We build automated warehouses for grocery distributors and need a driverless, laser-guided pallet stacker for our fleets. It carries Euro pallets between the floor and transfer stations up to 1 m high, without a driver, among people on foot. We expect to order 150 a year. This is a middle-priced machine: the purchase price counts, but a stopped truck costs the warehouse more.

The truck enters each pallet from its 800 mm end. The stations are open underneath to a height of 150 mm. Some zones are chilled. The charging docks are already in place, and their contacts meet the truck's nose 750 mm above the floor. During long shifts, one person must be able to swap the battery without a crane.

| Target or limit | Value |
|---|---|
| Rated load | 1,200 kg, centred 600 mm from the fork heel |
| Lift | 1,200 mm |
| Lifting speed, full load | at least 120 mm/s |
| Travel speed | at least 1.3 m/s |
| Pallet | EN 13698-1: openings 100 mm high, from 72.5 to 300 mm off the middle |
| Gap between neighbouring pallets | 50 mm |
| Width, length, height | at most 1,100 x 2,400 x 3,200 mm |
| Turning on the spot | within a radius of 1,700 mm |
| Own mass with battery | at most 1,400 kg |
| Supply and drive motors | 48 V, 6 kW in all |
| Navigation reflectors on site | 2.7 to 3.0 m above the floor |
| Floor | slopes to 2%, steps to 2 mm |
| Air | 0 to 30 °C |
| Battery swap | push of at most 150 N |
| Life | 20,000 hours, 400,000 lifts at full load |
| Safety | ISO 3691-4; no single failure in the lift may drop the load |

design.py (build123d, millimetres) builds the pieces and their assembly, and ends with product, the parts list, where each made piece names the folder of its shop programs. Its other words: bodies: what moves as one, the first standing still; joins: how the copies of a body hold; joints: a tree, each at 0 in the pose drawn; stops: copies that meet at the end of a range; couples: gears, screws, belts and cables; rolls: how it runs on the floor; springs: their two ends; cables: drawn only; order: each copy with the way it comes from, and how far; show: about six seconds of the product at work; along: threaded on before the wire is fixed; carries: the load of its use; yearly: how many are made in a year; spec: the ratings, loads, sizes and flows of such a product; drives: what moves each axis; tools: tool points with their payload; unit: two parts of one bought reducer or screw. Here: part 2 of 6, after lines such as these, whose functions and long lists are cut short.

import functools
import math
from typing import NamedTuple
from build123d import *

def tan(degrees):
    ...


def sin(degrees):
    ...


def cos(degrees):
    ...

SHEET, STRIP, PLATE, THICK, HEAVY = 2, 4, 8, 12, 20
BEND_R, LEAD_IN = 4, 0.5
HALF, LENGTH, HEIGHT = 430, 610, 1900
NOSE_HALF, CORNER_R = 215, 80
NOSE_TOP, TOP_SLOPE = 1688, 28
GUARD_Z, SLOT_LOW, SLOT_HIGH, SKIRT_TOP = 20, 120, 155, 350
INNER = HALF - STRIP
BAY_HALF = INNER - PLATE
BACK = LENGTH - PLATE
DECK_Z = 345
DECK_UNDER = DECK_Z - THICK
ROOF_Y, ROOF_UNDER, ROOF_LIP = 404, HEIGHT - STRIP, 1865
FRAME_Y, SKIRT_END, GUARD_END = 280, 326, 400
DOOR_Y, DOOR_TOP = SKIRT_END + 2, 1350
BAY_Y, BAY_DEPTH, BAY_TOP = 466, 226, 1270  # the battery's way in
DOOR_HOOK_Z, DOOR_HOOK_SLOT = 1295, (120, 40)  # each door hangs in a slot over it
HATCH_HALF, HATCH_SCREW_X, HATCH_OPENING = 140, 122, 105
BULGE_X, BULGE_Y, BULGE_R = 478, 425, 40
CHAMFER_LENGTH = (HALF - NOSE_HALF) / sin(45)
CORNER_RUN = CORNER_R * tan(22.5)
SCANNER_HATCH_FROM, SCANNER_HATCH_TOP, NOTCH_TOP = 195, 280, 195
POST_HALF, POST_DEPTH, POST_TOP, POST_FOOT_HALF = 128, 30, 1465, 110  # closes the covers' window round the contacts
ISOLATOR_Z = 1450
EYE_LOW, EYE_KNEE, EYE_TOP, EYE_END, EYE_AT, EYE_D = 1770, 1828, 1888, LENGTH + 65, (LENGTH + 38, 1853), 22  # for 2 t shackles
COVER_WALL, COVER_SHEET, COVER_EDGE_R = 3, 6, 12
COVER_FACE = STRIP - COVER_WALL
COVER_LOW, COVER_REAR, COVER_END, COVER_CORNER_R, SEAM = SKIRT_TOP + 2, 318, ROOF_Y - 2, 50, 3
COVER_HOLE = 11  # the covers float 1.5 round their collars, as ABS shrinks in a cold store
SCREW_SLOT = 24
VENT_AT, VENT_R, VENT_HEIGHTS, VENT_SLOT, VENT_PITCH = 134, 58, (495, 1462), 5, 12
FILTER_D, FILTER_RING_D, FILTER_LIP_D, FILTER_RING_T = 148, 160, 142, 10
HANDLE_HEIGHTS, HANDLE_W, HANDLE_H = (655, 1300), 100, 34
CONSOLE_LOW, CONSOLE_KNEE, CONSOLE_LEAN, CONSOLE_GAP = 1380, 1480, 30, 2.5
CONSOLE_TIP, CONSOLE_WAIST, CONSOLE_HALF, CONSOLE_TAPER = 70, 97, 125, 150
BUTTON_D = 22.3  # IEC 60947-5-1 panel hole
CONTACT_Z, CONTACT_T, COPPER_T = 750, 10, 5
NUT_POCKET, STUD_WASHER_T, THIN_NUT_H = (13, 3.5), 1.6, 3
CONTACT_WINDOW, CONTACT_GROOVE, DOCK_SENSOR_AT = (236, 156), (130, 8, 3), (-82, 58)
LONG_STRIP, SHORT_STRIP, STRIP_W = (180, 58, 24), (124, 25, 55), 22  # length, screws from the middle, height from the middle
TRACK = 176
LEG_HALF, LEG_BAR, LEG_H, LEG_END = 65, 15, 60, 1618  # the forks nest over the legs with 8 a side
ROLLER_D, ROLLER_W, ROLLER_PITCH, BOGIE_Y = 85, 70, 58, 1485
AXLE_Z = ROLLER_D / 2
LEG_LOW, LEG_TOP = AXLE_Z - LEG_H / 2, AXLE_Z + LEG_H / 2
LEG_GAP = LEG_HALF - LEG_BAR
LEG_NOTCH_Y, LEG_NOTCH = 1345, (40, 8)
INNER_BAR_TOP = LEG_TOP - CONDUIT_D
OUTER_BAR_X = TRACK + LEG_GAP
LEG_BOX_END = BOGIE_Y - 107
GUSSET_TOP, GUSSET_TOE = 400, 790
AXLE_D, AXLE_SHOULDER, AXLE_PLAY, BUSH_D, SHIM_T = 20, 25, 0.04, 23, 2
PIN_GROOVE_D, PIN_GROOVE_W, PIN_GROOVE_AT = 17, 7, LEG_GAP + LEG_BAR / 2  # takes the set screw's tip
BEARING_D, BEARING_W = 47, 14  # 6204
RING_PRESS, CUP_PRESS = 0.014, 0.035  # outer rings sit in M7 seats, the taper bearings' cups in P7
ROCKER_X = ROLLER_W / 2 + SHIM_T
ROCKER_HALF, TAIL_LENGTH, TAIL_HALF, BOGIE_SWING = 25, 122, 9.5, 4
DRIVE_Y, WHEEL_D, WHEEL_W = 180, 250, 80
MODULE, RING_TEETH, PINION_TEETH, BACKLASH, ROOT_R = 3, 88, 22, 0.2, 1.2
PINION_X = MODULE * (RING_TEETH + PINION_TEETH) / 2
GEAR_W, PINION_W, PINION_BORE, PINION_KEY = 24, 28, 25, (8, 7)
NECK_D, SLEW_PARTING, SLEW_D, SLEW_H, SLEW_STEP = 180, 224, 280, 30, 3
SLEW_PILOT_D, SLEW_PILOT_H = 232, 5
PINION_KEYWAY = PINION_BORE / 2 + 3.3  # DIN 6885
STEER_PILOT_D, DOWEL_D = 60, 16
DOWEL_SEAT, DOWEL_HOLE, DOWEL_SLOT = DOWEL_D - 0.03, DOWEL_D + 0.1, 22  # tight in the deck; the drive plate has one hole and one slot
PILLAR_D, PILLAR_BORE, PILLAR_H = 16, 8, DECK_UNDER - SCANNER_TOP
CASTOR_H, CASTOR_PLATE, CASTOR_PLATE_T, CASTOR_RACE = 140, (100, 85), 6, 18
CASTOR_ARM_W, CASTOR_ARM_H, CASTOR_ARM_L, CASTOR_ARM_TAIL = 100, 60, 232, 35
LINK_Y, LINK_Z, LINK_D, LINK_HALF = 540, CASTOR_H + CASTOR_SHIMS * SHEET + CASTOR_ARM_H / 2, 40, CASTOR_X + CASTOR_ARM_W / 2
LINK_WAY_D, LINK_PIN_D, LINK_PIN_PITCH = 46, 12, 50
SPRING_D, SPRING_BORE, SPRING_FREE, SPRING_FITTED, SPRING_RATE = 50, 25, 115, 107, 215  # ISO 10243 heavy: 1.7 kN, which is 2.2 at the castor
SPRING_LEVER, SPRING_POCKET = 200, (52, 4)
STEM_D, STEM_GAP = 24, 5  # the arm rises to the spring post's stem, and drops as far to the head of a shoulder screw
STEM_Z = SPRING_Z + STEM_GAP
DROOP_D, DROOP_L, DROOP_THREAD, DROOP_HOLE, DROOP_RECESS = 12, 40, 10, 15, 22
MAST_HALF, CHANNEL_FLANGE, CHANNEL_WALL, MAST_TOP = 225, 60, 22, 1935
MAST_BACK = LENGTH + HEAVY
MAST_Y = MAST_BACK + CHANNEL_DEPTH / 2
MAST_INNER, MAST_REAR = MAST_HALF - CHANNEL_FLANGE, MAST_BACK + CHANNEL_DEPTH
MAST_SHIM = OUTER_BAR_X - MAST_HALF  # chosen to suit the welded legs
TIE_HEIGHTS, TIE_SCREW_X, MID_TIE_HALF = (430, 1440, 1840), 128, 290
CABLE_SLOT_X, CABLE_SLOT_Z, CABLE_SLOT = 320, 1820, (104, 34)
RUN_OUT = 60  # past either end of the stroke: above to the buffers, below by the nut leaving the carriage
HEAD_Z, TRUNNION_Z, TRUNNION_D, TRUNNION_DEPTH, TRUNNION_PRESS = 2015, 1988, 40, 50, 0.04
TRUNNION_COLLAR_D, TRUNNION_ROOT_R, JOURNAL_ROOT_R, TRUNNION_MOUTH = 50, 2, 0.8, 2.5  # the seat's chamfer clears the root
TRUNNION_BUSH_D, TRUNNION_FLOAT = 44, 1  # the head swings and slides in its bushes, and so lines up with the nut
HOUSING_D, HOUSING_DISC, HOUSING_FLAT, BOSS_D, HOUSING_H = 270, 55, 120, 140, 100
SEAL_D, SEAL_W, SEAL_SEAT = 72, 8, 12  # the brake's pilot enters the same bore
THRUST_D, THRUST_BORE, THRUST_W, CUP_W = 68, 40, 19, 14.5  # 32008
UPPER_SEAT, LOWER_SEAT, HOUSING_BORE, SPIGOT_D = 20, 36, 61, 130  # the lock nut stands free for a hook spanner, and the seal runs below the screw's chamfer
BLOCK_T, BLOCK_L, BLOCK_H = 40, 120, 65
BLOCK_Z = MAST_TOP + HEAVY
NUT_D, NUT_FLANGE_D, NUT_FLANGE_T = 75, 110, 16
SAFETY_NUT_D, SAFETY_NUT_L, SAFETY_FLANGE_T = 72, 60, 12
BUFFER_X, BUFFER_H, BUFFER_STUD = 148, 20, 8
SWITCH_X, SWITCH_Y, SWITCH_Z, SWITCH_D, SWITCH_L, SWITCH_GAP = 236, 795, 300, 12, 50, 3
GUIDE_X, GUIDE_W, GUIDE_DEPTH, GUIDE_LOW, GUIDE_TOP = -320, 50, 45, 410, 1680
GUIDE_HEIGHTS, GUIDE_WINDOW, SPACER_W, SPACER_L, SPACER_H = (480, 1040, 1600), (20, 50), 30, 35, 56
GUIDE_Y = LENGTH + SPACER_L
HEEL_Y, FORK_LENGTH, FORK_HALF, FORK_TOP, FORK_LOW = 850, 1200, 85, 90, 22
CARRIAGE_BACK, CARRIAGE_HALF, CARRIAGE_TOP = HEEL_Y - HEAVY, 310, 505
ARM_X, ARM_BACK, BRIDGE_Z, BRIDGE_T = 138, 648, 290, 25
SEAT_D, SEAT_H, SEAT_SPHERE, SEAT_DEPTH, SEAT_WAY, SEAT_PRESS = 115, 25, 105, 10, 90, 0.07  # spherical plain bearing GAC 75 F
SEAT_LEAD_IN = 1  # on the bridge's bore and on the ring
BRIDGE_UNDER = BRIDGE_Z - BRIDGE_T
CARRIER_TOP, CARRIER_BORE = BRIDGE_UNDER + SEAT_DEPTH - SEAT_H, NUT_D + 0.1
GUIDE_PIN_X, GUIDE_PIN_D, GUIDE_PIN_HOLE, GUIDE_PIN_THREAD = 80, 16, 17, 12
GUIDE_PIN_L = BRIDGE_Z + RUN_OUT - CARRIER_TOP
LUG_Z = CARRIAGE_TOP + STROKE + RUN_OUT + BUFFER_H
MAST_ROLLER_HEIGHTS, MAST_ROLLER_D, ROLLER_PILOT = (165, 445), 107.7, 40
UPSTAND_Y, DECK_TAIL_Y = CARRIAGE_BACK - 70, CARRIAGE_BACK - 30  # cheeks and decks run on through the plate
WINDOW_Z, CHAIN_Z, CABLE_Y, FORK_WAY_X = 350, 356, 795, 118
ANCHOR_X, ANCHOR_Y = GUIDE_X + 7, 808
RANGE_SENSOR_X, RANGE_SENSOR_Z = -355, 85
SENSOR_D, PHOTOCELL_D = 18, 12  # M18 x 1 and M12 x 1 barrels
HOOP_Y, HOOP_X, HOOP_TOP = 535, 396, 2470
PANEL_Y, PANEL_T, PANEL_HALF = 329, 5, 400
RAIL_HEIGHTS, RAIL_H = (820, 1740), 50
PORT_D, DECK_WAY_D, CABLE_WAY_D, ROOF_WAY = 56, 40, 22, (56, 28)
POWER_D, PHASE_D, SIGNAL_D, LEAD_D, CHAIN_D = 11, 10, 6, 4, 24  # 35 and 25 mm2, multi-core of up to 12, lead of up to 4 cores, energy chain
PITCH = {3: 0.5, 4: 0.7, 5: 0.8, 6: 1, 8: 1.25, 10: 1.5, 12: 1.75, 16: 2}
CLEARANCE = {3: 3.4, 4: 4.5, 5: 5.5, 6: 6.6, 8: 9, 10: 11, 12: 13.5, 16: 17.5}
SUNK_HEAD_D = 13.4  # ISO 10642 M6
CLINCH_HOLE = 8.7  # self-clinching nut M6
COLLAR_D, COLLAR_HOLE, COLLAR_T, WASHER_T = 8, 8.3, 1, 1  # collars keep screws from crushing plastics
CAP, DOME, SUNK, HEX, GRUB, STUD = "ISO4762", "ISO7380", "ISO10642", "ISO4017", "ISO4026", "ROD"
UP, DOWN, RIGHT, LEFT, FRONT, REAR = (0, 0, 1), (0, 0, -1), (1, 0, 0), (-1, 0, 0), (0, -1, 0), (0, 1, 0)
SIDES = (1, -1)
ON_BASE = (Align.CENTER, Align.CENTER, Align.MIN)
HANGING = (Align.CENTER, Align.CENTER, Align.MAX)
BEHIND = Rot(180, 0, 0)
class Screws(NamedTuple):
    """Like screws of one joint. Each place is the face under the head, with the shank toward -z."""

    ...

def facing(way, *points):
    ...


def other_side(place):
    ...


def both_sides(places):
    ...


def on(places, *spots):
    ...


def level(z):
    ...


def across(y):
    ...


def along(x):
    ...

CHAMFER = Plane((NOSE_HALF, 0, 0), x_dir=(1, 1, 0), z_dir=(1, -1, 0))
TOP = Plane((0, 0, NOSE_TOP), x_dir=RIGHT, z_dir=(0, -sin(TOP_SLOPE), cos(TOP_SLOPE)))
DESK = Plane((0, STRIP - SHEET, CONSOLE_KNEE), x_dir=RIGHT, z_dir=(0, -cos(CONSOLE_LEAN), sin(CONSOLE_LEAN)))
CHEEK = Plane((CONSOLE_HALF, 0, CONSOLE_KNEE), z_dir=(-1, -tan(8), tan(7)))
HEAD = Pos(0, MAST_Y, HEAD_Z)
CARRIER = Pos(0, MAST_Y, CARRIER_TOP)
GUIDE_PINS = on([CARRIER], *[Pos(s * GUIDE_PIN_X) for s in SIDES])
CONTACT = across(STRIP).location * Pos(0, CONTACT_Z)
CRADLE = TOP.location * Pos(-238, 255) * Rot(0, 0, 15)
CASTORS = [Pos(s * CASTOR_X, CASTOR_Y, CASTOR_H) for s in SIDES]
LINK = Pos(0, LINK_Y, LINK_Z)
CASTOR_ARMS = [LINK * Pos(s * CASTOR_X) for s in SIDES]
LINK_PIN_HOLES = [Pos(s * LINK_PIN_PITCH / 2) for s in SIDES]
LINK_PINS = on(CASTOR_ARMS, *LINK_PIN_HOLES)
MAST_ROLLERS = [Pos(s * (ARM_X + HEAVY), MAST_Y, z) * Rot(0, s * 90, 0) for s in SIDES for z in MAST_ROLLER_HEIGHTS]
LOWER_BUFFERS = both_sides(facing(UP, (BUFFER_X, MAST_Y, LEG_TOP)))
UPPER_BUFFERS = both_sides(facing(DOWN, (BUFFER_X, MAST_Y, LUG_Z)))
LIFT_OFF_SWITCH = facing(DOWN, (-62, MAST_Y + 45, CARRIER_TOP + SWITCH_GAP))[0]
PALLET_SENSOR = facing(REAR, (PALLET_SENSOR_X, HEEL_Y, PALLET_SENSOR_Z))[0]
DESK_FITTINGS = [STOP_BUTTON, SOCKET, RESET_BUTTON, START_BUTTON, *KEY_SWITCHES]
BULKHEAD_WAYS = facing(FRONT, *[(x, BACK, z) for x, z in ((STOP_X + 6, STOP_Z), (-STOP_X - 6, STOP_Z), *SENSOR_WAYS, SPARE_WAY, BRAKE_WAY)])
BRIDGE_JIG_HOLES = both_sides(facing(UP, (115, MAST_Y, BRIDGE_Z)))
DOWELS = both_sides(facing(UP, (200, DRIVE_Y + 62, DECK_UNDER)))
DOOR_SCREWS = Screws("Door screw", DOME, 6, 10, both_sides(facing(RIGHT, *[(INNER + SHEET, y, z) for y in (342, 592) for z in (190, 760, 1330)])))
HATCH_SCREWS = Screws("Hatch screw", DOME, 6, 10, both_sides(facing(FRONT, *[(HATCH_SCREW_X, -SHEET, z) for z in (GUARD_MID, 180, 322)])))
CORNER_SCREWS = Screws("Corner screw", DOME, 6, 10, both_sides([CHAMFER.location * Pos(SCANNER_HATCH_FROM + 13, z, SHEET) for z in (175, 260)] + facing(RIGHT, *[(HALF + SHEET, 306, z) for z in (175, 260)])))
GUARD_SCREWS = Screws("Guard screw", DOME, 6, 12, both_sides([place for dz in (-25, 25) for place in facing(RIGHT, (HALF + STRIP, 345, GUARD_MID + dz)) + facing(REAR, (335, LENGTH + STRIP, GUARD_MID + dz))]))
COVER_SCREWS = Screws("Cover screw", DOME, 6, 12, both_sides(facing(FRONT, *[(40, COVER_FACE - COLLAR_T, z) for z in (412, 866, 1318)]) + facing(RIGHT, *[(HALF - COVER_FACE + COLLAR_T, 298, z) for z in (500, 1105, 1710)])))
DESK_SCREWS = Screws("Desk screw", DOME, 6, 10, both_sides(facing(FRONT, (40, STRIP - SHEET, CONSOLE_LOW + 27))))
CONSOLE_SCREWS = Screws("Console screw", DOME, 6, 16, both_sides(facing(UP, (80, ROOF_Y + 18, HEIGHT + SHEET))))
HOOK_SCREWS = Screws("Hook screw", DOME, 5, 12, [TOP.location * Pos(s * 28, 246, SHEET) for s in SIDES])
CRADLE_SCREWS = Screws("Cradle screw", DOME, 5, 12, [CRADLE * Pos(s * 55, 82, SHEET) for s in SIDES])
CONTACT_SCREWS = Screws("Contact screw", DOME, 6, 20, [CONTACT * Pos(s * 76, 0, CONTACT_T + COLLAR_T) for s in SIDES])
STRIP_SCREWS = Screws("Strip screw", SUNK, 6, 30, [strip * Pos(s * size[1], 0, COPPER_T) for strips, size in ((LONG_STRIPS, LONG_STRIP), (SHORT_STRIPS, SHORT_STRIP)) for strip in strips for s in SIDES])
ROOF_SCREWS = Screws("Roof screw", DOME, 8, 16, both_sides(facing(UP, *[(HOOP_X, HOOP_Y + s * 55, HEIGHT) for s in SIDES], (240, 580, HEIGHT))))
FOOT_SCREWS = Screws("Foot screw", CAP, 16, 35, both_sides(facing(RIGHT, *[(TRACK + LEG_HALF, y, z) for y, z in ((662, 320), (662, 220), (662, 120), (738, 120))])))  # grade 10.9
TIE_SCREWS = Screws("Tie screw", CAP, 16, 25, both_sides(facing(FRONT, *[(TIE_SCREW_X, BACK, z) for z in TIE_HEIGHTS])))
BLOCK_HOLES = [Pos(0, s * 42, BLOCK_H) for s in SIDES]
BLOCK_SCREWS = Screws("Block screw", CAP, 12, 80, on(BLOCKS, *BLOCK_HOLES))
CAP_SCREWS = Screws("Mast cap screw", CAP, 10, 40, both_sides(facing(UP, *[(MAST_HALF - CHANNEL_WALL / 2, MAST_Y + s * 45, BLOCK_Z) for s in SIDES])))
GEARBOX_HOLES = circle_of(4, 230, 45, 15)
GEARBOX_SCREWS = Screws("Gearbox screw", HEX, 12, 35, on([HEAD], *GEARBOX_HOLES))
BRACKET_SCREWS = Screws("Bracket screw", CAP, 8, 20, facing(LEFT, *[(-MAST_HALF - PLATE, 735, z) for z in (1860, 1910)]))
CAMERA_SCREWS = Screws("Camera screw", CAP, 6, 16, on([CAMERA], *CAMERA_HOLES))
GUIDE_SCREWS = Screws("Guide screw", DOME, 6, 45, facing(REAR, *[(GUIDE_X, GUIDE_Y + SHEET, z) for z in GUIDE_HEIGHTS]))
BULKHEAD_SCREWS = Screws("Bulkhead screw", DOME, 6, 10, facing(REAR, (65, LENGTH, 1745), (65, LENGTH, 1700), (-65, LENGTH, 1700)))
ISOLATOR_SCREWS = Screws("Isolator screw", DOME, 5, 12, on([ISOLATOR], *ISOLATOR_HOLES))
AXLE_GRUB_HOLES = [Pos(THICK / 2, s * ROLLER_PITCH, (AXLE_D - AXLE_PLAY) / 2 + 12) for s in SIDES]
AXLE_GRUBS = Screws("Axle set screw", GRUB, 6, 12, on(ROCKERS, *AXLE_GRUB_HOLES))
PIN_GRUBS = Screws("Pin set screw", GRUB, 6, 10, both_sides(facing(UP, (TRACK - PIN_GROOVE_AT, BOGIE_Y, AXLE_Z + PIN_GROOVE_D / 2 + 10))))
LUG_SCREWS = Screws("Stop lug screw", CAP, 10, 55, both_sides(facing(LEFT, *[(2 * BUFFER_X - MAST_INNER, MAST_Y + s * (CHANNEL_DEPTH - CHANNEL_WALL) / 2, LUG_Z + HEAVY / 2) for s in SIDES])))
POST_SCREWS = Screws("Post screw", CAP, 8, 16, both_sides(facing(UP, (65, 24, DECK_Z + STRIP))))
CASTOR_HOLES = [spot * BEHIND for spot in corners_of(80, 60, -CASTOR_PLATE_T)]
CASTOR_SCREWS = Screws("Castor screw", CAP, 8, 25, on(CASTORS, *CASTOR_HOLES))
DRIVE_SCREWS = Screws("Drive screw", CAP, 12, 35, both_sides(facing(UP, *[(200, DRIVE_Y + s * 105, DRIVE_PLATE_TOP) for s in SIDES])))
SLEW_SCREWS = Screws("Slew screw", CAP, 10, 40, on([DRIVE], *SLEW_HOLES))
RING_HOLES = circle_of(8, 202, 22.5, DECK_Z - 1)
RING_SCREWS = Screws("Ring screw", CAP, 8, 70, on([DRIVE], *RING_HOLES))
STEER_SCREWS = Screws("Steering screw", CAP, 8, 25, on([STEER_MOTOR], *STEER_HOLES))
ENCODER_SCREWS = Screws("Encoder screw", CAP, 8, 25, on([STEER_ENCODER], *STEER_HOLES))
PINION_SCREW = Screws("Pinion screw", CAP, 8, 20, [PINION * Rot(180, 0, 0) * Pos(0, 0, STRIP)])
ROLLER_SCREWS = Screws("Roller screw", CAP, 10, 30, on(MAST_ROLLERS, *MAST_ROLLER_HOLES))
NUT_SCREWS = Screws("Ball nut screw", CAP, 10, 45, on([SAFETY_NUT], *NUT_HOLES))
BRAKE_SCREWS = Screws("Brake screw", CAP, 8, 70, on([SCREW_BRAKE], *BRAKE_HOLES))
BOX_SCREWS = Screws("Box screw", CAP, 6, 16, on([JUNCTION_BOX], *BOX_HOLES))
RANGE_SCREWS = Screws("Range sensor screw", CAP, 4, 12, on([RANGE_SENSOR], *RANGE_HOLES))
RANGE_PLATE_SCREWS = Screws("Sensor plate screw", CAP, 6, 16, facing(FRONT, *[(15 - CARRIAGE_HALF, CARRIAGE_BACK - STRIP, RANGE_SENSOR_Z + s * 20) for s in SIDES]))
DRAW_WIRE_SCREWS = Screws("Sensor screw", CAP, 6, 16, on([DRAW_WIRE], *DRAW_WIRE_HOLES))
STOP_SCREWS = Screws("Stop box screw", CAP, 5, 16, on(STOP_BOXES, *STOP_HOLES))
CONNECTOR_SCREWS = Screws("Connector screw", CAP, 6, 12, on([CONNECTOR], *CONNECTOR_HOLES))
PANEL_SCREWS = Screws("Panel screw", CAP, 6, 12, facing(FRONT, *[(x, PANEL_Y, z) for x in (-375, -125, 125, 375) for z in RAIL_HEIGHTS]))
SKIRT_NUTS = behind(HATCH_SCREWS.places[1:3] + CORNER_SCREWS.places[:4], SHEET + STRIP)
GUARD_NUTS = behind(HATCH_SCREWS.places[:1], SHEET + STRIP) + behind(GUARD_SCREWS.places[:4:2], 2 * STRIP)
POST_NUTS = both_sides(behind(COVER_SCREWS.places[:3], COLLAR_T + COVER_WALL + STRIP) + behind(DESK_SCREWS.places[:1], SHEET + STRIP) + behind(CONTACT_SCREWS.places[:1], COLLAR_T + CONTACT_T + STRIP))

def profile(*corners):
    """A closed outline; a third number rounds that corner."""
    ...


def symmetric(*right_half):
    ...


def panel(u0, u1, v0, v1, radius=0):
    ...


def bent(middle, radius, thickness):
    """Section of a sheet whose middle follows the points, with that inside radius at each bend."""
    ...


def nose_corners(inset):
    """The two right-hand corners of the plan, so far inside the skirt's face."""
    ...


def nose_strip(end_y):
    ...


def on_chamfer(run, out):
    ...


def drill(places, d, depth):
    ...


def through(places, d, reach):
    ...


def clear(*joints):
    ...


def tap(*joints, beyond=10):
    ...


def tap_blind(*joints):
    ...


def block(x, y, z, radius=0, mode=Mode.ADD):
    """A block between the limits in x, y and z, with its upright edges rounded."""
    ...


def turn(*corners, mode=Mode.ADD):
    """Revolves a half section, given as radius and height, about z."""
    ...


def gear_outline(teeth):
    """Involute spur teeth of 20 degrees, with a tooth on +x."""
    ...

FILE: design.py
def make_bulkhead():
    with BuildPart() as part:
        with BuildSketch(across(LENGTH)):
            add(symmetric((BAY_HALF, GUARD_Z), (BAY_HALF, SLOT_LOW), (315, SLOT_LOW, 8), (315, SLOT_HIGH, 8), (BAY_HALF, SLOT_HIGH), (BAY_HALF, ROOF_UNDER)))
            with Locations(*[(s * CABLE_SLOT_X, CABLE_SLOT_Z) for s in SIDES]):
                SlotOverall(CABLE_SLOT[0] + 8, CABLE_SLOT[1] + 10, mode=Mode.SUBTRACT)
        extrude(amount=PLATE)
        drill(BULKHEAD_WAYS, CABLE_WAY_D, PLATE)
        clear(TIE_SCREWS, STOP_SCREWS)
        tap(GUARD_SCREWS, GUIDE_SCREWS, BULKHEAD_SCREWS, CONNECTOR_SCREWS)
    return part.part


def side_frame(isolator):
    with BuildPart() as part:
        with BuildSketch(along(BAY_HALF)):
            top = ROOF_UNDER - 6
            add(profile((COVER_REAR, SLOT_HIGH), (LENGTH, SLOT_HIGH), (LENGTH, top), (410, top), (FRAME_Y, top - 130 * tan(TOP_SLOPE)), (FRAME_Y, 300), (COVER_REAR, 300)))
            add(panel(BAY_Y - BAY_DEPTH / 2, BAY_Y + BAY_DEPTH / 2, DECK_Z - 5, BAY_TOP, 4), mode=Mode.SUBTRACT)
            with Locations((BAY_Y, DOOR_HOOK_Z + DOOR_HOOK_SLOT[1] / 2)):
                RectangleRounded(*DOOR_HOOK_SLOT, 1, mode=Mode.SUBTRACT)
            with Locations((LINK_Y, LINK_Z - LINK_WAY_D / 2)):  # the link bar slides in here
                SlotCenterToCenter(LINK_WAY_D, LINK_WAY_D, rotation=90, mode=Mode.SUBTRACT)
            if isolator:
                with Locations((BAY_Y, ISOLATOR_Z)):
                    RectangleRounded(82, 52, 5, mode=Mode.SUBTRACT)
        extrude(amount=PLATE)
        tap(DOOR_SCREWS, COVER_SCREWS)
        if isolator:
            drill([other_side(place) for place in ISOLATOR_SCREWS.places], ISOLATOR_SCREWS.d, 20)
            mirror(about=Plane.YZ, mode=Mode.REPLACE)
    return part.part


def make_right_side_frame():
    return side_frame(isolator=False)


def make_left_side_frame():
    return side_frame(isolator=True)


def make_top_plate():
    with BuildPart() as part:
        with BuildSketch(level(ROOF_UNDER - THICK)):
            add(panel(-BAY_HALF, BAY_HALF, ROOF_Y, BACK))
            add(panel(-200, 200, 455, 555, 20), mode=Mode.SUBTRACT)
            with Locations(*[(s * (HOOP_X - 5), HOOP_Y) for s in SIDES]):
                SlotOverall(*ROOF_WAY, rotation=90, mode=Mode.SUBTRACT)
        extrude(amount=THICK)
        tap(ROOF_SCREWS, CONSOLE_SCREWS)
    return part.part


def make_panel_rail():
    with BuildPart() as part:
        with BuildSketch(across(PANEL_Y + PANEL_T + PLATE)):
            with Locations((0, RAIL_HEIGHTS[0])):
                Rectangle(2 * BAY_HALF, RAIL_H)
        extrude(amount=PLATE)
        tap(PANEL_SCREWS)
    return part.part


def leg_bar_hole():
    through(facing(RIGHT, (TRACK, BOGIE_Y, AXLE_Z)), AXLE_D, LEG_HALF)


def make_outer_leg_bar():
    with BuildPart() as part:
        with BuildSketch(along(OUTER_BAR_X)):
            add(profile((LENGTH, LEG_LOW), (LEG_END, LEG_LOW, 10), (LEG_END, LEG_TOP, 10), (GUSSET_TOE, LEG_TOP, 30), (LENGTH + 45, GUSSET_TOP, 10), (LENGTH, GUSSET_TOP)))
            with Locations((LEG_NOTCH_Y, LEG_LOW)):
                RectangleRounded(LEG_NOTCH[0], 2 * LEG_NOTCH[1], 6, mode=Mode.SUBTRACT)
        extrude(amount=LEG_BAR)
        leg_bar_hole()
        clear(FOOT_SCREWS)
    return part.part


def make_inner_leg_bar():
    with BuildPart() as part:
        with BuildSketch(along(TRACK - LEG_HALF)):
            add(profile((LENGTH, LEG_LOW), (LEG_END, LEG_LOW, 10), (LEG_END, INNER_BAR_TOP, 10), (LENGTH, INNER_BAR_TOP)))
        extrude(amount=LEG_BAR)
        leg_bar_hole()
        through(PIN_GRUBS.places[:1], PIN_GRUBS.d, 16)
    return part.part


def make_leg_plate():
    with BuildPart() as part:
        with BuildSketch(level(LEG_TOP - THICK)):
            add(panel(TRACK - LEG_GAP, TRACK + LEG_GAP, LENGTH, LEG_BOX_END))
        extrude(amount=THICK)
        drill(LOWER_BUFFERS[:1], BUFFER_STUD, THICK)  # takes the buffer on top and drains the leg below
    return part.part


def make_leg_end():
    with BuildPart() as part:
        with BuildSketch(Plane.XZ):
            Rectangle(2 * LEG_GAP, LEG_H - 20)
        extrude(amount=THICK)
    return part.part


def make_lifting_eye():  # stands outside the top tie, so that the mast can be lowered past it
    with BuildPart() as part:
        with BuildSketch(along(BAY_HALF - THICK)):
            add(profile((LENGTH, EYE_LOW), (EYE_END, EYE_KNEE, 15), (EYE_END, EYE_TOP, 20), (LENGTH, EYE_TOP)))
            with Locations(EYE_AT):
                Circle(EYE_D / 2, mode=Mode.SUBTRACT)
        extrude(amount=THICK)
    return part.part


def corner_opening(start, end_y, top, slant=0):
    """Cuts the lower edge of a strip back round the scanner's corner, square to each of its faces."""
    low, corner_y = SLOT_HIGH - 1, HALF - NOSE_HALF
    extrude(CHAMFER * profile((start - slant, low), (CHAMFER_LENGTH, low), (CHAMFER_LENGTH, top), (start, top)), 15, both=True, mode=Mode.SUBTRACT)
    extrude(along(HALF) * profile((corner_y, low), (end_y + slant, low), (end_y, top), (corner_y, top)), 15, both=True, mode=Mode.SUBTRACT)


def skirt(side):
    with BuildPart() as part:
        with BuildSketch(level(SLOT_HIGH)):
            add(nose_strip(SKIRT_END))
        extrude(amount=COVER_LOW + COVER_CORNER_R + 4 - SLOT_HIGH)
        with BuildSketch(along(0)):
            add(profile((-10, SKIRT_TOP), (COVER_REAR + 2, SKIRT_TOP, COVER_CORNER_R + 2), (COVER_REAR + 2, 500), (-10, 500)))
        extrude(amount=HALF + 10, mode=Mode.SUBTRACT)
        corner_opening(SCANNER_HATCH_FROM + 32, 286, 240)
        drill(SKIRT_NUTS, CLINCH_HOLE, STRIP)
        if side < 0:
            mirror(about=Plane.YZ, mode=Mode.REPLACE)
    return part.part


def make_right_skirt():
    return skirt(1)


def make_left_skirt():
    return skirt(-1)


def make_guard():
    with BuildPart() as part:
        with BuildSketch(level(GUARD_Z)):
            add(nose_strip(GUARD_END))
        extrude(amount=SLOT_LOW - GUARD_Z)
        drill(GUARD_NUTS, CLINCH_HOLE, STRIP)
    return part.part


def make_nose_post():  # comes off, so that the drive unit can leave by the nose
    with BuildPart() as part:
        y, rear, root = 1.5 * STRIP, STRIP + POST_DEPTH, DECK_Z + 3 * STRIP
        with BuildSketch(level(DECK_Z)):
            add(symmetric((POST_HALF, STRIP, BEND_R + STRIP), (POST_HALF, rear)))
            add(symmetric((POST_HALF - STRIP, 2 * STRIP, BEND_R), (POST_HALF - STRIP, rear)), mode=Mode.SUBTRACT)
        extrude(amount=POST_TOP - DECK_Z)
        block((-POST_FOOT_HALF - STRIP, POST_FOOT_HALF + STRIP), (0, rear), (DECK_Z, root), mode=Mode.SUBTRACT)
        with BuildSketch(Plane.YZ):
            add(bent([(y, root), (y, DECK_Z + STRIP / 2), (rear, DECK_Z + STRIP / 2)], BEND_R, STRIP))
        extrude(amount=POST_FOOT_HALF, both=True)
        with BuildSketch(Plane(CONTACT)):  # 5 of air round every live nut and lug
            steps = [(40, 67, 4), (40, 39, 4), (72, 39, 4), (72, 10, 3), (64, 10, 3)]
            add(symmetric(*steps, *[(x, -z, r) for x, z, r in reversed(steps)]))
            with Locations(DOCK_SENSOR_AT):
                Circle(SWITCH_D / 2 + 0.25)
        extrude(amount=-STRIP, mode=Mode.SUBTRACT)
        drill(POST_NUTS, CLINCH_HOLE, STRIP)
        clear(POST_SCREWS)
    return part.part


# ---- Doors, hatches and guards
def make_side_door():
    with BuildPart() as part:
        with BuildSketch(along(INNER)):
            add(panel(DOOR_Y, LENGTH - 2, SLOT_HIGH, DOOR_TOP, 6))
        extrude(amount=SHEET)
        clear(DOOR_SCREWS)
    return part.part


def make_door_hook():
    with BuildPart() as part:
        with BuildSketch(Plane.XZ):
            x, inside, z = INNER - SHEET / 2, BAY_HALF - 6, DOOR_HOOK_Z + SHEET / 2
            add(bent([(x, z + 20), (x, z), (inside, z), (inside, z - 12)], SHEET, SHEET))
        extrude(amount=DOOR_HOOK_SLOT[0] / 2 - 1, both=True)
    return part.part


def hatch(low, high):
    with BuildPart() as part:
        with BuildSketch(across(0)):
            add(panel(-HATCH_HALF, HATCH_HALF, low, high, 2))
        extrude(amount=SHEET)
        clear(HATCH_SCREWS)
    return part.part


def make_nose_hatch():
    return hatch(SLOT_HIGH, SKIRT_TOP)


def make_guard_hatch():
    return hatch(GUARD_Z, SLOT_LOW)


def scanner_hatch(side):
    with BuildPart() as part:
        with BuildSketch(level(SLOT_HIGH)):
            add(bent([on_chamfer(SCANNER_HATCH_FROM, SHEET / 2), nose_corners(-SHEET / 2)[1][:2], (HALF + SHEET / 2, SKIRT_END - 4)], CORNER_R, SHEET))
        extrude(amount=SCANNER_HATCH_TOP - SLOT_HIGH)
        corner_opening(CHAMFER_LENGTH - CORNER_RUN - 2, HALF - NOSE_HALF + CORNER_RUN + 2, NOTCH_TOP, slant=14)
        clear(CORNER_SCREWS)
        if side < 0:
            mirror(about=Plane.YZ, mode=Mode.REPLACE)
    return part.part


def make_right_scanner_hatch():
    return scanner_hatch(1)


def make_left_scanner_hatch():
    return scanner_hatch(-1)


def make_scanner_guard():
    with BuildPart() as part:
        with BuildSketch(level(GUARD_Z)):
            near, far, rear = HALF + STRIP / 2, BULGE_X - STRIP / 2, LENGTH + STRIP / 2
            add(bent([(near, DOOR_Y), (near, BULGE_Y), (far, BULGE_Y + far - near), (far, rear), (315, rear)], BULGE_R, STRIP))
        extrude(amount=SLOT_LOW - GUARD_Z)
        clear(GUARD_SCREWS)
    return part.part


def make_scanner_pillar():
    with BuildPart() as part:
        Cylinder(PILLAR_D / 2, PILLAR_H, align=ON_BASE)
        chamfer(part.edges().filter_by(GeomType.CIRCLE), 0.5)
        through([Pos()], PILLAR_BORE, PILLAR_H)
    return part.part


# ---- Linked castors
def make_castor_shim():
    with BuildPart() as part:
        with BuildSketch():
            RectangleRounded(*CASTOR_PLATE, 8)
        extrude(amount=SHEET)
        drill(CASTOR_HOLES, CLEARANCE[CASTOR_SCREWS.d], CASTOR_SCREWS.length)
    return part.part


ARM_CASTOR_SCREWS = CASTOR_SCREWS._replace(places=on([CASTOR_ARMS[0].inverse() * CASTORS[0]], *CASTOR_HOLES))
DROOP_RECESS_DEPTH = STEM_Z - DROOP_L + STEM_GAP - (LINK_Z - CASTOR_ARM_H / 2)


def make_castor_arm():
    with BuildPart() as part:
        x, z = CASTOR_ARM_W / 2, CASTOR_ARM_H / 2
        block((-x, x), (-CASTOR_ARM_L, CASTOR_ARM_TAIL), (-z, z))
        through(facing(RIGHT, (0, 0, 0)), LINK_D, CASTOR_ARM_W)
        through(LINK_PIN_HOLES, LINK_PIN_D, CASTOR_ARM_H)
        drill([Pos(0, -SPRING_LEVER, z)], *SPRING_POCKET)
        through([Pos(0, -SPRING_LEVER)], DROOP_HOLE, CASTOR_ARM_H)
        drill(facing(DOWN, (0, -SPRING_LEVER, -z)), DROOP_RECESS, DROOP_RECESS_DEPTH)
        tap_blind(ARM_CASTOR_SCREWS)
    return part.part


def make_link_bar():
    with BuildPart() as part:
        Cylinder((LINK_D - AXLE_PLAY) / 2, 2 * LINK_HALF, rotation=(0, 90, 0))
        chamfer(part.edges().filter_by(GeomType.CIRCLE), 2)
        through(on([LINK.inverse()], *LINK_PINS), LINK_PIN_D, LINK_D)
    return part.part


def spring_post_section():
    stem, seat, top = STEM_D / 2, SPRING_FITTED - STEM_GAP, DECK_UNDER - STEM_Z
    return [(stem - LEAD_IN, 0), (stem, LEAD_IN), (stem, seat), (SPRING_D / 2, seat), (SPRING_D / 2, top)]


POST_THREADS = Screws("Spring post threads", CAP, DROOP_THREAD, 18, [BEHIND, Pos(0, 0, DECK_UNDER - STEM_Z)])


def make_spring_post():
    with BuildPart() as part:
        section = spring_post_section()
        turn((0, 0), *section, (0, section[-1][1]))
        tap_blind(POST_THREADS)
    return part.part


# ---- Covers: vacuum-formed ABS
def console_line(inset):
    """The console's face from the side, so far inside it: foot, knee, brow and the start of the roof flange."""
    desk, top = DESK.offset(-inset), TOP.offset(-inset)
    y = STRIP - SHEET + inset
    knee = Axis(desk.origin, desk.y_dir).intersect(across(y))
    brow = Axis(desk.origin, desk.y_dir).intersect(top)
    ridge = Axis(top.origin, top.y_dir).intersect(level(HEIGHT + SHEET - inset))
    return [(y, CONSOLE_LOW), *[(p.Y, p.Z) for p in (knee, brow, ridge)]]


@functools.cache
def cover_form(inset, margin=60):
    """The right cover as a solid, so far under its skin, and larger by the margin that is trimmed off."""
    face, low, rear = COVER_FACE + inset, COVER_LOW - margin, COVER_END + margin
    top, cheek = TOP.offset(-inset), CHEEK.offset(-inset)
    with BuildPart() as part:
        with BuildSketch(level(low)):
            add(profile((-margin, face), *nose_corners(face), (HALF - face, rear), (-margin, rear)))
        extrude(amount=HEIGHT)
        split(bisect_by=top, keep=Keep.BOTTOM)
        split(bisect_by=cheek, keep=Keep.BOTTOM)
        ridges = [e for e in part.edges() if any(all(abs(plane.to_local_coords(e @ u).Z) < 1e-3 for u in (0, 0.5, 1)) for plane in (top, cheek))]
        fillet([e for e in ridges if e.center().Y < rear - 1 and e.center().Z > low + 1], COVER_EDGE_R - inset)
        with BuildSketch(along(-margin)):  # the bed of the console, between the cheek and the seam
            desk = DESK.offset(-inset)
            knee, end = Axis(desk.origin, desk.y_dir).intersect(across(face)), Axis(top.origin, top.y_dir).intersect(across(rear))
            add(profile((face, low), (face, knee.Z), console_line(inset)[2], (rear, end.Z), (rear, low)))
        extrude(amount=margin + NOSE_HALF - CORNER_RUN - 6)
        fillet([e for e in part.edges() if all(abs(desk.to_local_coords(e @ u).Z) < 1e-3 and (e @ u).X > CONSOLE_WAIST for u in (0, 0.5, 1))], BEND_R + inset)
    return part.part


def vent_arcs():
    """Middle lines of a vent's slots: arcs about a point on its rim."""
    centre, reach, arcs = Vector(VENT_R * cos(45), -VENT_R * sin(45)), VENT_R - VENT_SLOT / 2, []
    for radius in range(VENT_PITCH + 2, 2 * VENT_R - 4, VENT_PITCH):
        half = math.degrees(math.acos((VENT_R**2 + radius**2 - reach**2) / (2 * VENT_R * radius)))
        arcs.append(Edge.make_three_point_arc(*[centre + Vector(cos(135 + a), sin(135 + a)) * radius for a in (-half, 0, half)]))
    return arcs

def cover_openings():
    """What is routed out of the right cover, by the name of the opening."""
    gap, width, height = CONSOLE_GAP, *CONTACT_WINDOW
    lip_drop = HEIGHT - ROOF_LIP
    return {
        "contact": panel(-20, width / 2, CONTACT_Z - height / 2, CONTACT_Z + height / 2, 14),
        "console": profile((-20, CONSOLE_LOW - gap), (CONSOLE_TIP + gap, CONSOLE_LOW - gap, 14), (CONSOLE_WAIST + gap, CONSOLE_KNEE - 8), (CONSOLE_WAIST + gap, CONSOLE_KNEE + 5),
                           (CONSOLE_HALF + gap, CONSOLE_KNEE + CONSOLE_TAPER * cos(CONSOLE_LEAN)), (CONSOLE_HALF + gap, HEIGHT + 25), (-20, HEIGHT + 25)),
        "side": profile((COVER_REAR, COVER_LOW + COVER_CORNER_R), (COVER_REAR, NOSE_TOP + COVER_REAR * tan(TOP_SLOPE) - lip_drop + 6, 40), (COVER_END - 14, ROOF_LIP, 20), (COVER_END + 20, ROOF_LIP), (COVER_END + 20, COVER_LOW - 20), (COVER_REAR, COVER_LOW - 20)),
        "screws": [Pos(place.position.X, place.position.Z) * panel(-SCREW_SLOT / 2, SCREW_SLOT / 2, -COVER_HOLE / 2, COVER_HOLE / 2, 5) for place in COVER_SCREWS.places[:3]],
        "handle": panel(-HANDLE_W / 2, HANDLE_W / 2, -HANDLE_H / 2, HANDLE_H / 2, 4),
    }


def cover(side):
    openings = cover_openings()
    with BuildPart() as part:
        add(cover_form(0))
        add(cover_form(COVER_WALL, 70), mode=Mode.SUBTRACT)
        extrude(along(SEAM) * profile((-10, COVER_LOW), (COVER_REAR, COVER_LOW, COVER_CORNER_R), (COVER_REAR, 500), (COVER_END, 500), (COVER_END, 2000), (-10, 2000)), HALF, dir=RIGHT, mode=Mode.INTERSECT)
        for name in ("contact", "console"):
            extrude(across(-5) * openings[name], LENGTH, dir=REAR, mode=Mode.SUBTRACT)
        extrude(along(HALF) * openings["side"], 10, dir=LEFT, mode=Mode.SUBTRACT)
        with BuildSketch(CHAMFER):
            with Locations(*[(VENT_AT, z) for z in VENT_HEIGHTS]):
                for arc in vent_arcs():
                    SlotArc(arc, VENT_SLOT)
            with Locations(*[(VENT_AT, z) for z in HANDLE_HEIGHTS]):
                add(openings["handle"])
        extrude(amount=-10, mode=Mode.SUBTRACT)
        for slot in openings["screws"]:
            extrude(across(-5) * slot, 15, dir=REAR, mode=Mode.SUBTRACT)
        drill(COVER_SCREWS.places[3:6], COVER_HOLE, COVER_SCREWS.length)
        if side < 0:
            mirror(about=Plane.YZ, mode=Mode.REPLACE)
            clear(CRADLE_SCREWS)
    return part.part


def make_right_cover():
    return cover(1)


def make_left_cover():
    return cover(-1)


def make_filter_mat():
    with BuildPart() as part:
        with BuildSketch():
            Circle(FILTER_D / 2)
        extrude(amount=-PLATE)
    return part.part


def make_filter_ring():  # the mat is pressed in past its lip
    with BuildPart() as part:
        r, seat, lip = FILTER_RING_D / 2, FILTER_D / 2, FILTER_LIP_D / 2
        turn((seat, 0), (r, 0), (r, -FILTER_RING_T), (lip, -FILTER_RING_T), (lip, -PLATE), (seat, -PLATE))
    return part.part


# ---- Console and charging contacts
def make_console():
    with BuildPart() as part:
        with BuildSketch(along(-CONSOLE_HALF)):
            add(bent([*console_line(SHEET / 2), (ROOF_Y + 32, HEIGHT + SHEET / 2)], BEND_R, SHEET))
        extrude(amount=2 * CONSOLE_HALF)
        edge = CONSOLE_HALF + 5
        with BuildSketch(across(STRIP - SHEET)):
            add(panel(-edge, edge, CONSOLE_LOW - 1, CONSOLE_KNEE + 3))
            add(symmetric((CONSOLE_TIP, CONSOLE_LOW, 12), (CONSOLE_WAIST, CONSOLE_KNEE - 8), (CONSOLE_WAIST, CONSOLE_KNEE + 4)), mode=Mode.SUBTRACT)
        extrude(amount=10, both=True, mode=Mode.SUBTRACT)
        with BuildSketch(DESK):
            add(panel(-edge, edge, 0, CONSOLE_TAPER))
            add(symmetric((CONSOLE_WAIST, 0), (CONSOLE_WAIST, 6), (CONSOLE_HALF, CONSOLE_TAPER)), mode=Mode.SUBTRACT)
        extrude(amount=10, both=True, mode=Mode.SUBTRACT)
        through(DESK_FITTINGS, BUTTON_D, 5)
        with BuildSketch(across(STRIP)):
            with Locations(*[(place.position.X, place.position.Z) for place in DESK_SCREWS.places]):
                SlotOverall(SCREW_SLOT, CLEARANCE[DESK_SCREWS.d])
        extrude(amount=SHEET, mode=Mode.SUBTRACT)
        clear(CONSOLE_SCREWS, HOOK_SCREWS)
    return part.part


def make_cable_hook():
    with BuildPart() as part:
        with BuildSketch(Plane(TOP.location * along(-45).location)):
            add(bent([(234, SHEET / 2), (268, SHEET / 2), (268, 40), (305, 40)], BEND_R, SHEET))
        extrude(amount=90)
        clear(HOOK_SCREWS)
    return part.part


def make_pendant_cradle():
    with BuildPart() as part:
        with BuildSketch(along(-75)):
            add(bent([(95, SHEET / 2), (-64, SHEET / 2), (-64, 16)], BEND_R, SHEET))
        extrude(amount=150)
        drill([CRADLE.inverse() * place for place in CRADLE_SCREWS.places], CLEARANCE[CRADLE_SCREWS.d], SHEET)
    return part.part


def contact_outline():
    long_x, short_x = LONG_STRIP[0] / 2 + 10, SHORT_STRIP[0] / 2 + 5
    long_y, short_y = LONG_STRIP[2] + STRIP_W / 2 + 7, SHORT_STRIP[2] + STRIP_W / 2 + 3
    return symmetric((short_x, -short_y, 3), (short_x, -long_y, 6), (long_x, -long_y, 3), (long_x, long_y, 3), (short_x, long_y, 6), (short_x, short_y, 3))


def make_contact_block():
    with BuildPart() as part:
        with BuildSketch():
            add(contact_outline())
        extrude(amount=CONTACT_T)
        with BuildSketch(level(CONTACT_T)):  # lengthens the creepage path between plus and minus
            SlotOverall(*CONTACT_GROOVE[:2])
        extrude(amount=-CONTACT_GROOVE[2], mode=Mode.SUBTRACT)
        for screws, d in ((CONTACT_SCREWS, COLLAR_HOLE), (STRIP_SCREWS, CLEARANCE[STRIP_SCREWS.d])):
            drill([CONTACT.inverse() * place for place in screws.places], d, screws.length)
        drill([CONTACT.inverse() * place * Pos(0, 0, -COPPER_T) for place in STRIP_SCREWS.places], *NUT_POCKET)
    return part.part


def contact_strip(length, screw_x, _):
    with BuildPart() as part:
        with BuildSketch():
            RectangleRounded(length, STRIP_W, 2)
        extrude(amount=COPPER_T)
        with Locations(*[(s * screw_x, 0, COPPER_T) for s in SIDES]):
            CounterSinkHole(CLEARANCE[STRIP_SCREWS.d] / 2, SUNK_HEAD_D / 2, counter_sink_angle=90)
    return part.part


def make_long_contact_strip():
    return contact_strip(*LONG_STRIP)


def make_short_contact_strip():
    return contact_strip(*SHORT_STRIP)


# ---- Bogies
def make_rocker():
    with BuildPart() as part:
        with BuildSketch(Plane.YZ):
            end = ROLLER_PITCH + ROCKER_HALF
            add(profile((-TAIL_LENGTH, -TAIL_HALF), (-end - 15, -TAIL_HALF), (15 - end, -ROCKER_HALF), (end, -ROCKER_HALF, 15), (end, ROCKER_HALF, 15), (15 - end, ROCKER_HALF), (-end - 15, TAIL_HALF), (-TAIL_LENGTH, TAIL_HALF)))
            Circle(BUSH_D / 2, mode=Mode.SUBTRACT)
            with Locations(*[(s * ROLLER_PITCH, 0) for s in SIDES]):
                Circle(AXLE_D / 2, mode=Mode.SUBTRACT)
        extrude(amount=THICK)
        through(AXLE_GRUB_HOLES, AXLE_GRUBS.d, 18)
    return part.part


def axle_section():
    end, seat, shoulder = ROCKER_X + THICK, ROLLER_W / 2, ROLLER_W / 2 - BEARING_W
    slip, tight = (AXLE_D - AXLE_PLAY) / 2, AXLE_D / 2 + 0.005  # bearing seats k6
    half = [(slip - 1, end), (slip, end - 1), (slip, seat), (tight, seat - 0.5), (tight, shoulder), (AXLE_SHOULDER / 2, shoulder)]
    return half + [(r, -z) for r, z in reversed(half)]


def make_roller_axle():
    with BuildPart() as part:
        section = axle_section()
        turn((0, section[0][1]), *section, (0, section[-1][1]))
    return part.part


def make_bogie_pin():
    with BuildPart() as part:
        Cylinder((AXLE_D - AXLE_PLAY) / 2, 2 * LEG_HALF)
        chamfer(part.edges().filter_by(GeomType.CIRCLE), 1)
        with Locations((0, 0, -PIN_GROOVE_AT)):
            Cylinder(AXLE_D, PIN_GROOVE_W, mode=Mode.SUBTRACT)
            Cylinder(PIN_GROOVE_D / 2, PIN_GROOVE_W)
    return part.part


# ---- Drive unit
def dowel_slot(stock=0):
    """It points at the other dowel, and so takes up the difference of the two pitches."""
    with BuildSketch(level(DECK_Z)) as sketch:
        with Locations(tuple(DOWELS[1].position)[:2]):
            SlotOverall(DOWEL_SLOT - 2 * stock, DOWEL_HOLE - 2 * stock)
    return sketch.sketch


def make_drive_plate():
    with BuildPart() as part:
        with BuildSketch(level(DECK_Z)):
            front, rear = DRIVE_Y - 143, DRIVE_Y + 143
            add(symmetric((200, front, 10), (228, front + 28, 10), (228, rear, 15)))
            with Locations((0, DRIVE_Y)):
                Circle(SLEW_PILOT_D / 2, mode=Mode.SUBTRACT)
                with Locations(*[(s * PINION_X, 0) for s in SIDES]):
                    Circle(STEER_PILOT_D / 2, mode=Mode.SUBTRACT)
        extrude(amount=HEAVY)
        clear(DRIVE_SCREWS, SLEW_SCREWS)
        tap(STEER_SCREWS, ENCODER_SCREWS)
        through(DOWELS[:1], DOWEL_HOLE, THICK + HEAVY)
        extrude(dowel_slot(), HEAVY, dir=UP, mode=Mode.SUBTRACT)
    return part.part


def make_ring_gear_disc():
    with BuildPart() as part:
        with BuildSketch():
            add(gear_outline(RING_TEETH))
            Circle(NECK_D / 2, mode=Mode.SUBTRACT)
        extrude(amount=GEAR_W)
        chamfer([e for e in part.edges().filter_by(GeomType.CIRCLE) if e.is_closed], LEAD_IN)
        drill(RING_HOLES, CLEARANCE[RING_SCREWS.d], DECK_Z)
    return part.part


def make_steering_pinion():
    with BuildPart() as part:
        with BuildSketch():
            add(gear_outline(PINION_TEETH))
            Circle(PINION_BORE / 2, mode=Mode.SUBTRACT)
            add(panel(0, PINION_KEYWAY, -PINION_KEY[0] / 2, PINION_KEY[0] / 2), mode=Mode.SUBTRACT)
        extrude(amount=PINION_W)
        r = PINION_BORE / 2
        turn((0, PINION_W), (r + LEAD_IN, PINION_W), (r, PINION_W - LEAD_IN), (0, PINION_W - LEAD_IN), mode=Mode.SUBTRACT)
    return part.part


def make_pinion_washer():
    with BuildPart() as part:
        with BuildSketch():
            Circle(20)
            Circle(CLEARANCE[PINION_SCREW.d] / 2, mode=Mode.SUBTRACT)
        extrude(amount=-STRIP)
    return part.part


# ---- Mast
def upright(side):
    with BuildPart() as part:
        with BuildSketch(level(LEG_TOP)):
            add(panel(MAST_INNER, MAST_HALF, MAST_BACK, MAST_REAR))
            add(panel(MAST_INNER, MAST_HALF - CHANNEL_WALL, MAST_BACK + CHANNEL_WALL, MAST_REAR - CHANNEL_WALL), mode=Mode.SUBTRACT)
        extrude(amount=MAST_TOP - LEG_TOP)
        if side < 0:
            mirror(about=Plane.YZ, mode=Mode.REPLACE)
        tap(FOOT_SCREWS, BRACKET_SCREWS)
        tap_blind(CAP_SCREWS, LUG_SCREWS)
    return part.part


def make_right_upright():
    return upright(1)


def make_left_upright():
    return upright(-1)


def tie(outline):
    with BuildPart() as part:
        with BuildSketch(across(MAST_BACK)):
            add(outline)
        extrude(amount=HEAVY)
        tap(TIE_SCREWS)
        tap(DRAW_WIRE_SCREWS, beyond=15)
    return part.part


def make_lower_tie():
    return tie(panel(-MAST_HALF + 10, MAST_HALF - 10, TIE_HEIGHTS[0] - 60, TIE_HEIGHTS[0] + 60, 5))


def make_middle_tie():
    return tie(panel(-MID_TIE_HALF, MID_TIE_HALF, TIE_HEIGHTS[1] - 72, TIE_HEIGHTS[1] + 72, 5))


def make_top_tie():
    with BuildSketch() as outline:
        add(symmetric((390, 1786, 8), (390, 1854, 8), (238, 1854, 10), (238, 1968, 8), (150, 1968, 8), (120, MAST_TOP, 10)))
        with Locations(*[(s * CABLE_SLOT_X, CABLE_SLOT_Z) for s in SIDES]):
            SlotOverall(*CABLE_SLOT, mode=Mode.SUBTRACT)
    return tie(outline.sketch)


def make_mast_cap():  # with caps and stop lugs unscrewed, carriage and screw lift out of the mast
    with BuildPart() as part:
        with BuildSketch(level(MAST_TOP)):
            add(panel(MAST_INNER, MAST_HALF, MAST_BACK, MAST_REAR))
        extrude(amount=HEAVY)
        tap(BLOCK_SCREWS)
        clear(CAP_SCREWS)
    return part.part


def make_stop_lug():
    with BuildPart() as part:
        with BuildSketch(level(LUG_Z)):
            add(panel(2 * BUFFER_X - MAST_INNER, MAST_INNER, MAST_BACK, MAST_REAR))
        extrude(amount=HEAVY)
        drill(UPPER_BUFFERS[:1], BUFFER_STUD, HEAVY)
        clear(LUG_SCREWS)
    return part.part


def make_mast_shim():
    with BuildPart() as part:
        with BuildSketch(along(MAST_HALF)):
            add(profile((MAST_BACK + 4, 80, 4), (765, 80, 4), (765, 125, 4), (675, 345, 4), (MAST_BACK + 4, 345, 4)))
        extrude(amount=MAST_SHIM)
        clear(FOOT_SCREWS)
    return part.part


def make_switch_tab():
    with BuildPart() as part:
        with BuildSketch(across(MAST_REAR + STRIP)):
            add(panel(MAST_HALF - CHANNEL_WALL, SWITCH_X + 10, SWITCH_Z - 22, SWITCH_Z + 22, 4))
            with Locations((SWITCH_X, SWITCH_Z)):
                SlotOverall(SWITCH_D + 12, SWITCH_D + 0.5, rotation=90, mode=Mode.SUBTRACT)  # sets the tripping height
        extrude(amount=STRIP)
    return part.part


def housing_outside():
    """As cast, with draft from the top face down."""
    r, boss = HOUSING_D / 2, BOSS_D / 2
    return [(r, 0), (r - 1, -38, 6), (r - 15, -HOUSING_DISC, 6), (boss + 1, -HOUSING_DISC, 12), (boss, -HOUSING_H)]


def housing_seats():
    """The bore from the top, and from below: spigot recess, lead-ins, the seal's seat and the two bearing seats."""
    seat, seal, bore, ledge = (THRUST_D - CUP_PRESS) / 2, SEAL_D / 2, HOUSING_BORE / 2, SEAL_SEAT - HOUSING_H
    upper = [(SPIGOT_D / 2, 0), (SPIGOT_D / 2, -5), (seat + 1, -5), (seat, -6), (seat, -UPPER_SEAT), (bore, -UPPER_SEAT)]
    lower = [(seal + 0.5, -HOUSING_H), (seal, 1 - HOUSING_H), (seal, ledge), (seat + 0.5, ledge), (seat, ledge + 1), (seat, LOWER_SEAT - HOUSING_H), (bore, LOWER_SEAT - HOUSING_H)]
    return upper, lower


def make_thrust_housing():
    with BuildPart() as part:
        upper, lower = housing_seats()
        turn(*housing_outside(), *lower, *reversed(upper))
        for seat in both_sides(facing(RIGHT, (HOUSING_FLAT, 0, TRUNNION_Z - HEAD_Z))):
            with Locations(seat):
                Box(200, 200, 30, align=ON_BASE, mode=Mode.SUBTRACT)
                Cone(TRUNNION_D / 2, TRUNNION_D / 2 + TRUNNION_MOUTH, TRUNNION_MOUTH, align=HANGING, mode=Mode.SUBTRACT)
            drill([seat], TRUNNION_D, TRUNNION_DEPTH + 1)
        drill(GEARBOX_HOLES, GEARBOX_SCREWS.d, GEARBOX_SCREWS.length + 3)
        drill(GEARBOX_HOLES, GEARBOX_SCREWS.d - PITCH[GEARBOX_SCREWS.d], GEARBOX_SCREWS.length + 9)
        tap_blind(BRAKE_SCREWS._replace(places=on([HEAD.inverse()], *BRAKE_SCREWS.places)))
    return part.part


def trunnion_section():
    tight, slip, collar, neck = (TRUNNION_D + TRUNNION_PRESS) / 2, (TRUNNION_D - AXLE_PLAY) / 2, TRUNNION_COLLAR_D / 2, MAST_INNER - HOUSING_FLAT - TRUNNION_FLOAT
    end = neck + BLOCK_T + 2 * TRUNNION_FLOAT
    return [(slip - 1, end), (slip, end - 1), (slip, neck, JOURNAL_ROOT_R), (collar, neck), (collar, 0), (tight, 0, TRUNNION_ROOT_R), (tight, 2 - TRUNNION_DEPTH), (tight - 0.8, -TRUNNION_DEPTH)]


def make_trunnion():
    with BuildPart() as part:
        section = trunnion_section()
        turn((0, section[0][1]), *section, (0, section[-1][1]))
    return part.part


def make_trunnion_block():
    with BuildPart() as part:
        Box(BLOCK_T, BLOCK_L, BLOCK_H, align=ON_BASE)
        through(facing(RIGHT, (0, 0, TRUNNION_Z - BLOCK_Z)), TRUNNION_BUSH_D, BLOCK_T)
        drill(BLOCK_HOLES, CLEARANCE[BLOCK_SCREWS.d], BLOCK_H)
    return part.part


def make_camera_bracket():
    with BuildPart() as part:
        with BuildSketch(along(-MAST_HALF - PLATE)):
            add(profile((710, 1835, 8), (765, 1835, 8), (765, 2085, 30), (818, 2177, 15), (775, 2202, 15), (710, 2090, 30)))
        extrude(amount=PLATE)
        clear(BRACKET_SCREWS, CAMERA_SCREWS)
    return part.part


def make_chain_guide():
    with BuildPart() as part:
        with BuildSketch(level(GUIDE_LOW)):
            left, right, back = GUIDE_X - GUIDE_W / 2, GUIDE_X + GUIDE_W / 2, GUIDE_Y + SHEET / 2
            add(bent([(left, GUIDE_Y + GUIDE_DEPTH), (left, back), (right, back), (right, GUIDE_Y + GUIDE_DEPTH)], BEND_R, SHEET))
        extrude(amount=GUIDE_TOP - GUIDE_LOW)
        with BuildSketch(along(GUIDE_X)):
            with Locations(*[(GUIDE_Y + GUIDE_DEPTH / 2, z) for z in GUIDE_HEIGHTS]):
                RectangleRounded(*GUIDE_WINDOW, 4)
        extrude(amount=GUIDE_W, both=True, mode=Mode.SUBTRACT)
        clear(GUIDE_SCREWS)
    return part.part


def make_guide_spacer():
    with BuildPart() as part:
        Box(SPACER_W, SPACER_L, SPACER_H)
        through(facing(REAR, (0, 0, 0)), CLEARANCE[GUIDE_SCREWS.d], SPACER_L)
    return part.part


# ---- Carriage and forks
def make_carriage_plate():
    with BuildPart() as part:
        with BuildSketch(across(HEEL_Y)):
            add(profile((CARRIAGE_HALF, FORK_LOW, 8), (CARRIAGE_HALF, 290, 30), (180, CARRIAGE_TOP, 20), (-180, CARRIAGE_TOP, 20), (-262, CHAIN_Z + 14, 10), (-340, CHAIN_Z + 14, 8), (-340, 150, 20), (-CARRIAGE_HALF, 110, 20), (-CARRIAGE_HALF, FORK_LOW, 8)))
            for s in SIDES:  # the forks pass through
                add(panel(s * TRACK - FORK_HALF, s * TRACK + FORK_HALF, 0, FORK_TOP), mode=Mode.SUBTRACT)
            with Locations((0, WINDOW_Z)):
                RectangleRounded(246, 90, 10, mode=Mode.SUBTRACT)
        extrude(amount=HEAVY)
        tap(BOX_SCREWS, RANGE_PLATE_SCREWS)
        drill([PALLET_SENSOR], SENSOR_D, HEAVY)
    return part.part


def make_carriage_arm():
    with BuildPart() as part:
        with BuildSketch(along(ARM_X)):
            low = LEG_TOP + BUFFER_H
            add(profile((ARM_BACK, low, 15), (DECK_TAIL_Y - 10, low), (DECK_TAIL_Y, FORK_TOP), (CARRIAGE_BACK, FORK_TOP), (CARRIAGE_BACK, CARRIAGE_TOP), (ARM_BACK, CARRIAGE_TOP, 15)))
            with Locations((CABLE_Y, WINDOW_Z)):
                Circle(CABLE_WAY_D / 2, mode=Mode.SUBTRACT)
        extrude(amount=HEAVY)
        drill(MAST_ROLLERS[:2], ROLLER_PILOT, HEAVY)
        clear(ROLLER_SCREWS)
    return part.part


def make_nut_bridge():  # rests on the nut's spherical seat, and lifts off it if the forks land on something
    with BuildPart() as part:
        with BuildSketch(level(BRIDGE_UNDER)):
            add(symmetric((GUIDE_PIN_X, MAST_BACK + 4), (ARM_X, ARM_BACK), (ARM_X, CARRIAGE_BACK)))
            with Locations((0, MAST_Y)):
                Circle(SEAT_WAY / 2, mode=Mode.SUBTRACT)
            with Locations(*[(s * FORK_WAY_X, CABLE_Y) for s in SIDES]):
                Circle(CABLE_WAY_D / 2, mode=Mode.SUBTRACT)
        extrude(amount=BRIDGE_T)
        drill(facing(DOWN, (0, MAST_Y, BRIDGE_UNDER)), SEAT_D - SEAT_PRESS, SEAT_DEPTH)
        chamfer(part.edges().filter_by(GeomType.CIRCLE).group_by(Axis.Z)[0].sort_by(SortBy.RADIUS)[-1], SEAT_LEAD_IN)
        through(GUIDE_PINS, GUIDE_PIN_HOLE, GUIDE_PIN_L)
        drill([LIFT_OFF_SWITCH], SWITCH_D, SWITCH_L)
        drill(BRIDGE_JIG_HOLES, CLEARANCE[8], BRIDGE_T)
    return part.part


def make_nut_carrier():
    with BuildPart() as part:
        with BuildSketch():
            RectangleRounded(2 * GUIDE_PIN_X + 40, 128, 40)
            Circle(CARRIER_BORE / 2, mode=Mode.SUBTRACT)
        extrude(amount=-HEAVY)
        through(on([CARRIER.inverse()], *GUIDE_PINS), GUIDE_PIN_THREAD, HEAVY)
        drill(on([CARRIER.inverse()], *NUT_SCREWS.places), NUT_SCREWS.d, SAFETY_FLANGE_T + NUT_FLANGE_T + HEAVY)
    return part.part


def make_switch_flag():
    with BuildPart() as part:
        with BuildSketch(along(SWITCH_X - HEAVY / 2)):
            add(panel(SWITCH_Y + SWITCH_GAP, CARRIAGE_BACK, SWITCH_Z - RUN_OUT, SWITCH_Z + HEAVY))
        extrude(amount=HEAVY)
    return part.part


def make_sensor_plate():
    with BuildPart() as part:
        with BuildSketch(across(CARRIAGE_BACK)):
            add(panel(RANGE_SENSOR_X - 45, 30 - CARRIAGE_HALF, RANGE_SENSOR_Z - 38, RANGE_SENSOR_Z + 38, 6))
        extrude(amount=STRIP)
        clear(RANGE_SCREWS, RANGE_PLATE_SCREWS)
    return part.part


def make_chain_anchor():
    with BuildPart() as part:
        with BuildSketch(level(CHAIN_Z - PLATE)):
            add(profile((-340, CARRIAGE_BACK), (-340, 765, 10), (-285, 765, 10), (-285, CARRIAGE_BACK)))
            with Locations((ANCHOR_X, ANCHOR_Y)):
                Circle(CHAIN_D / 2 + 2, mode=Mode.SUBTRACT)
        extrude(amount=PLATE)
    return part.part
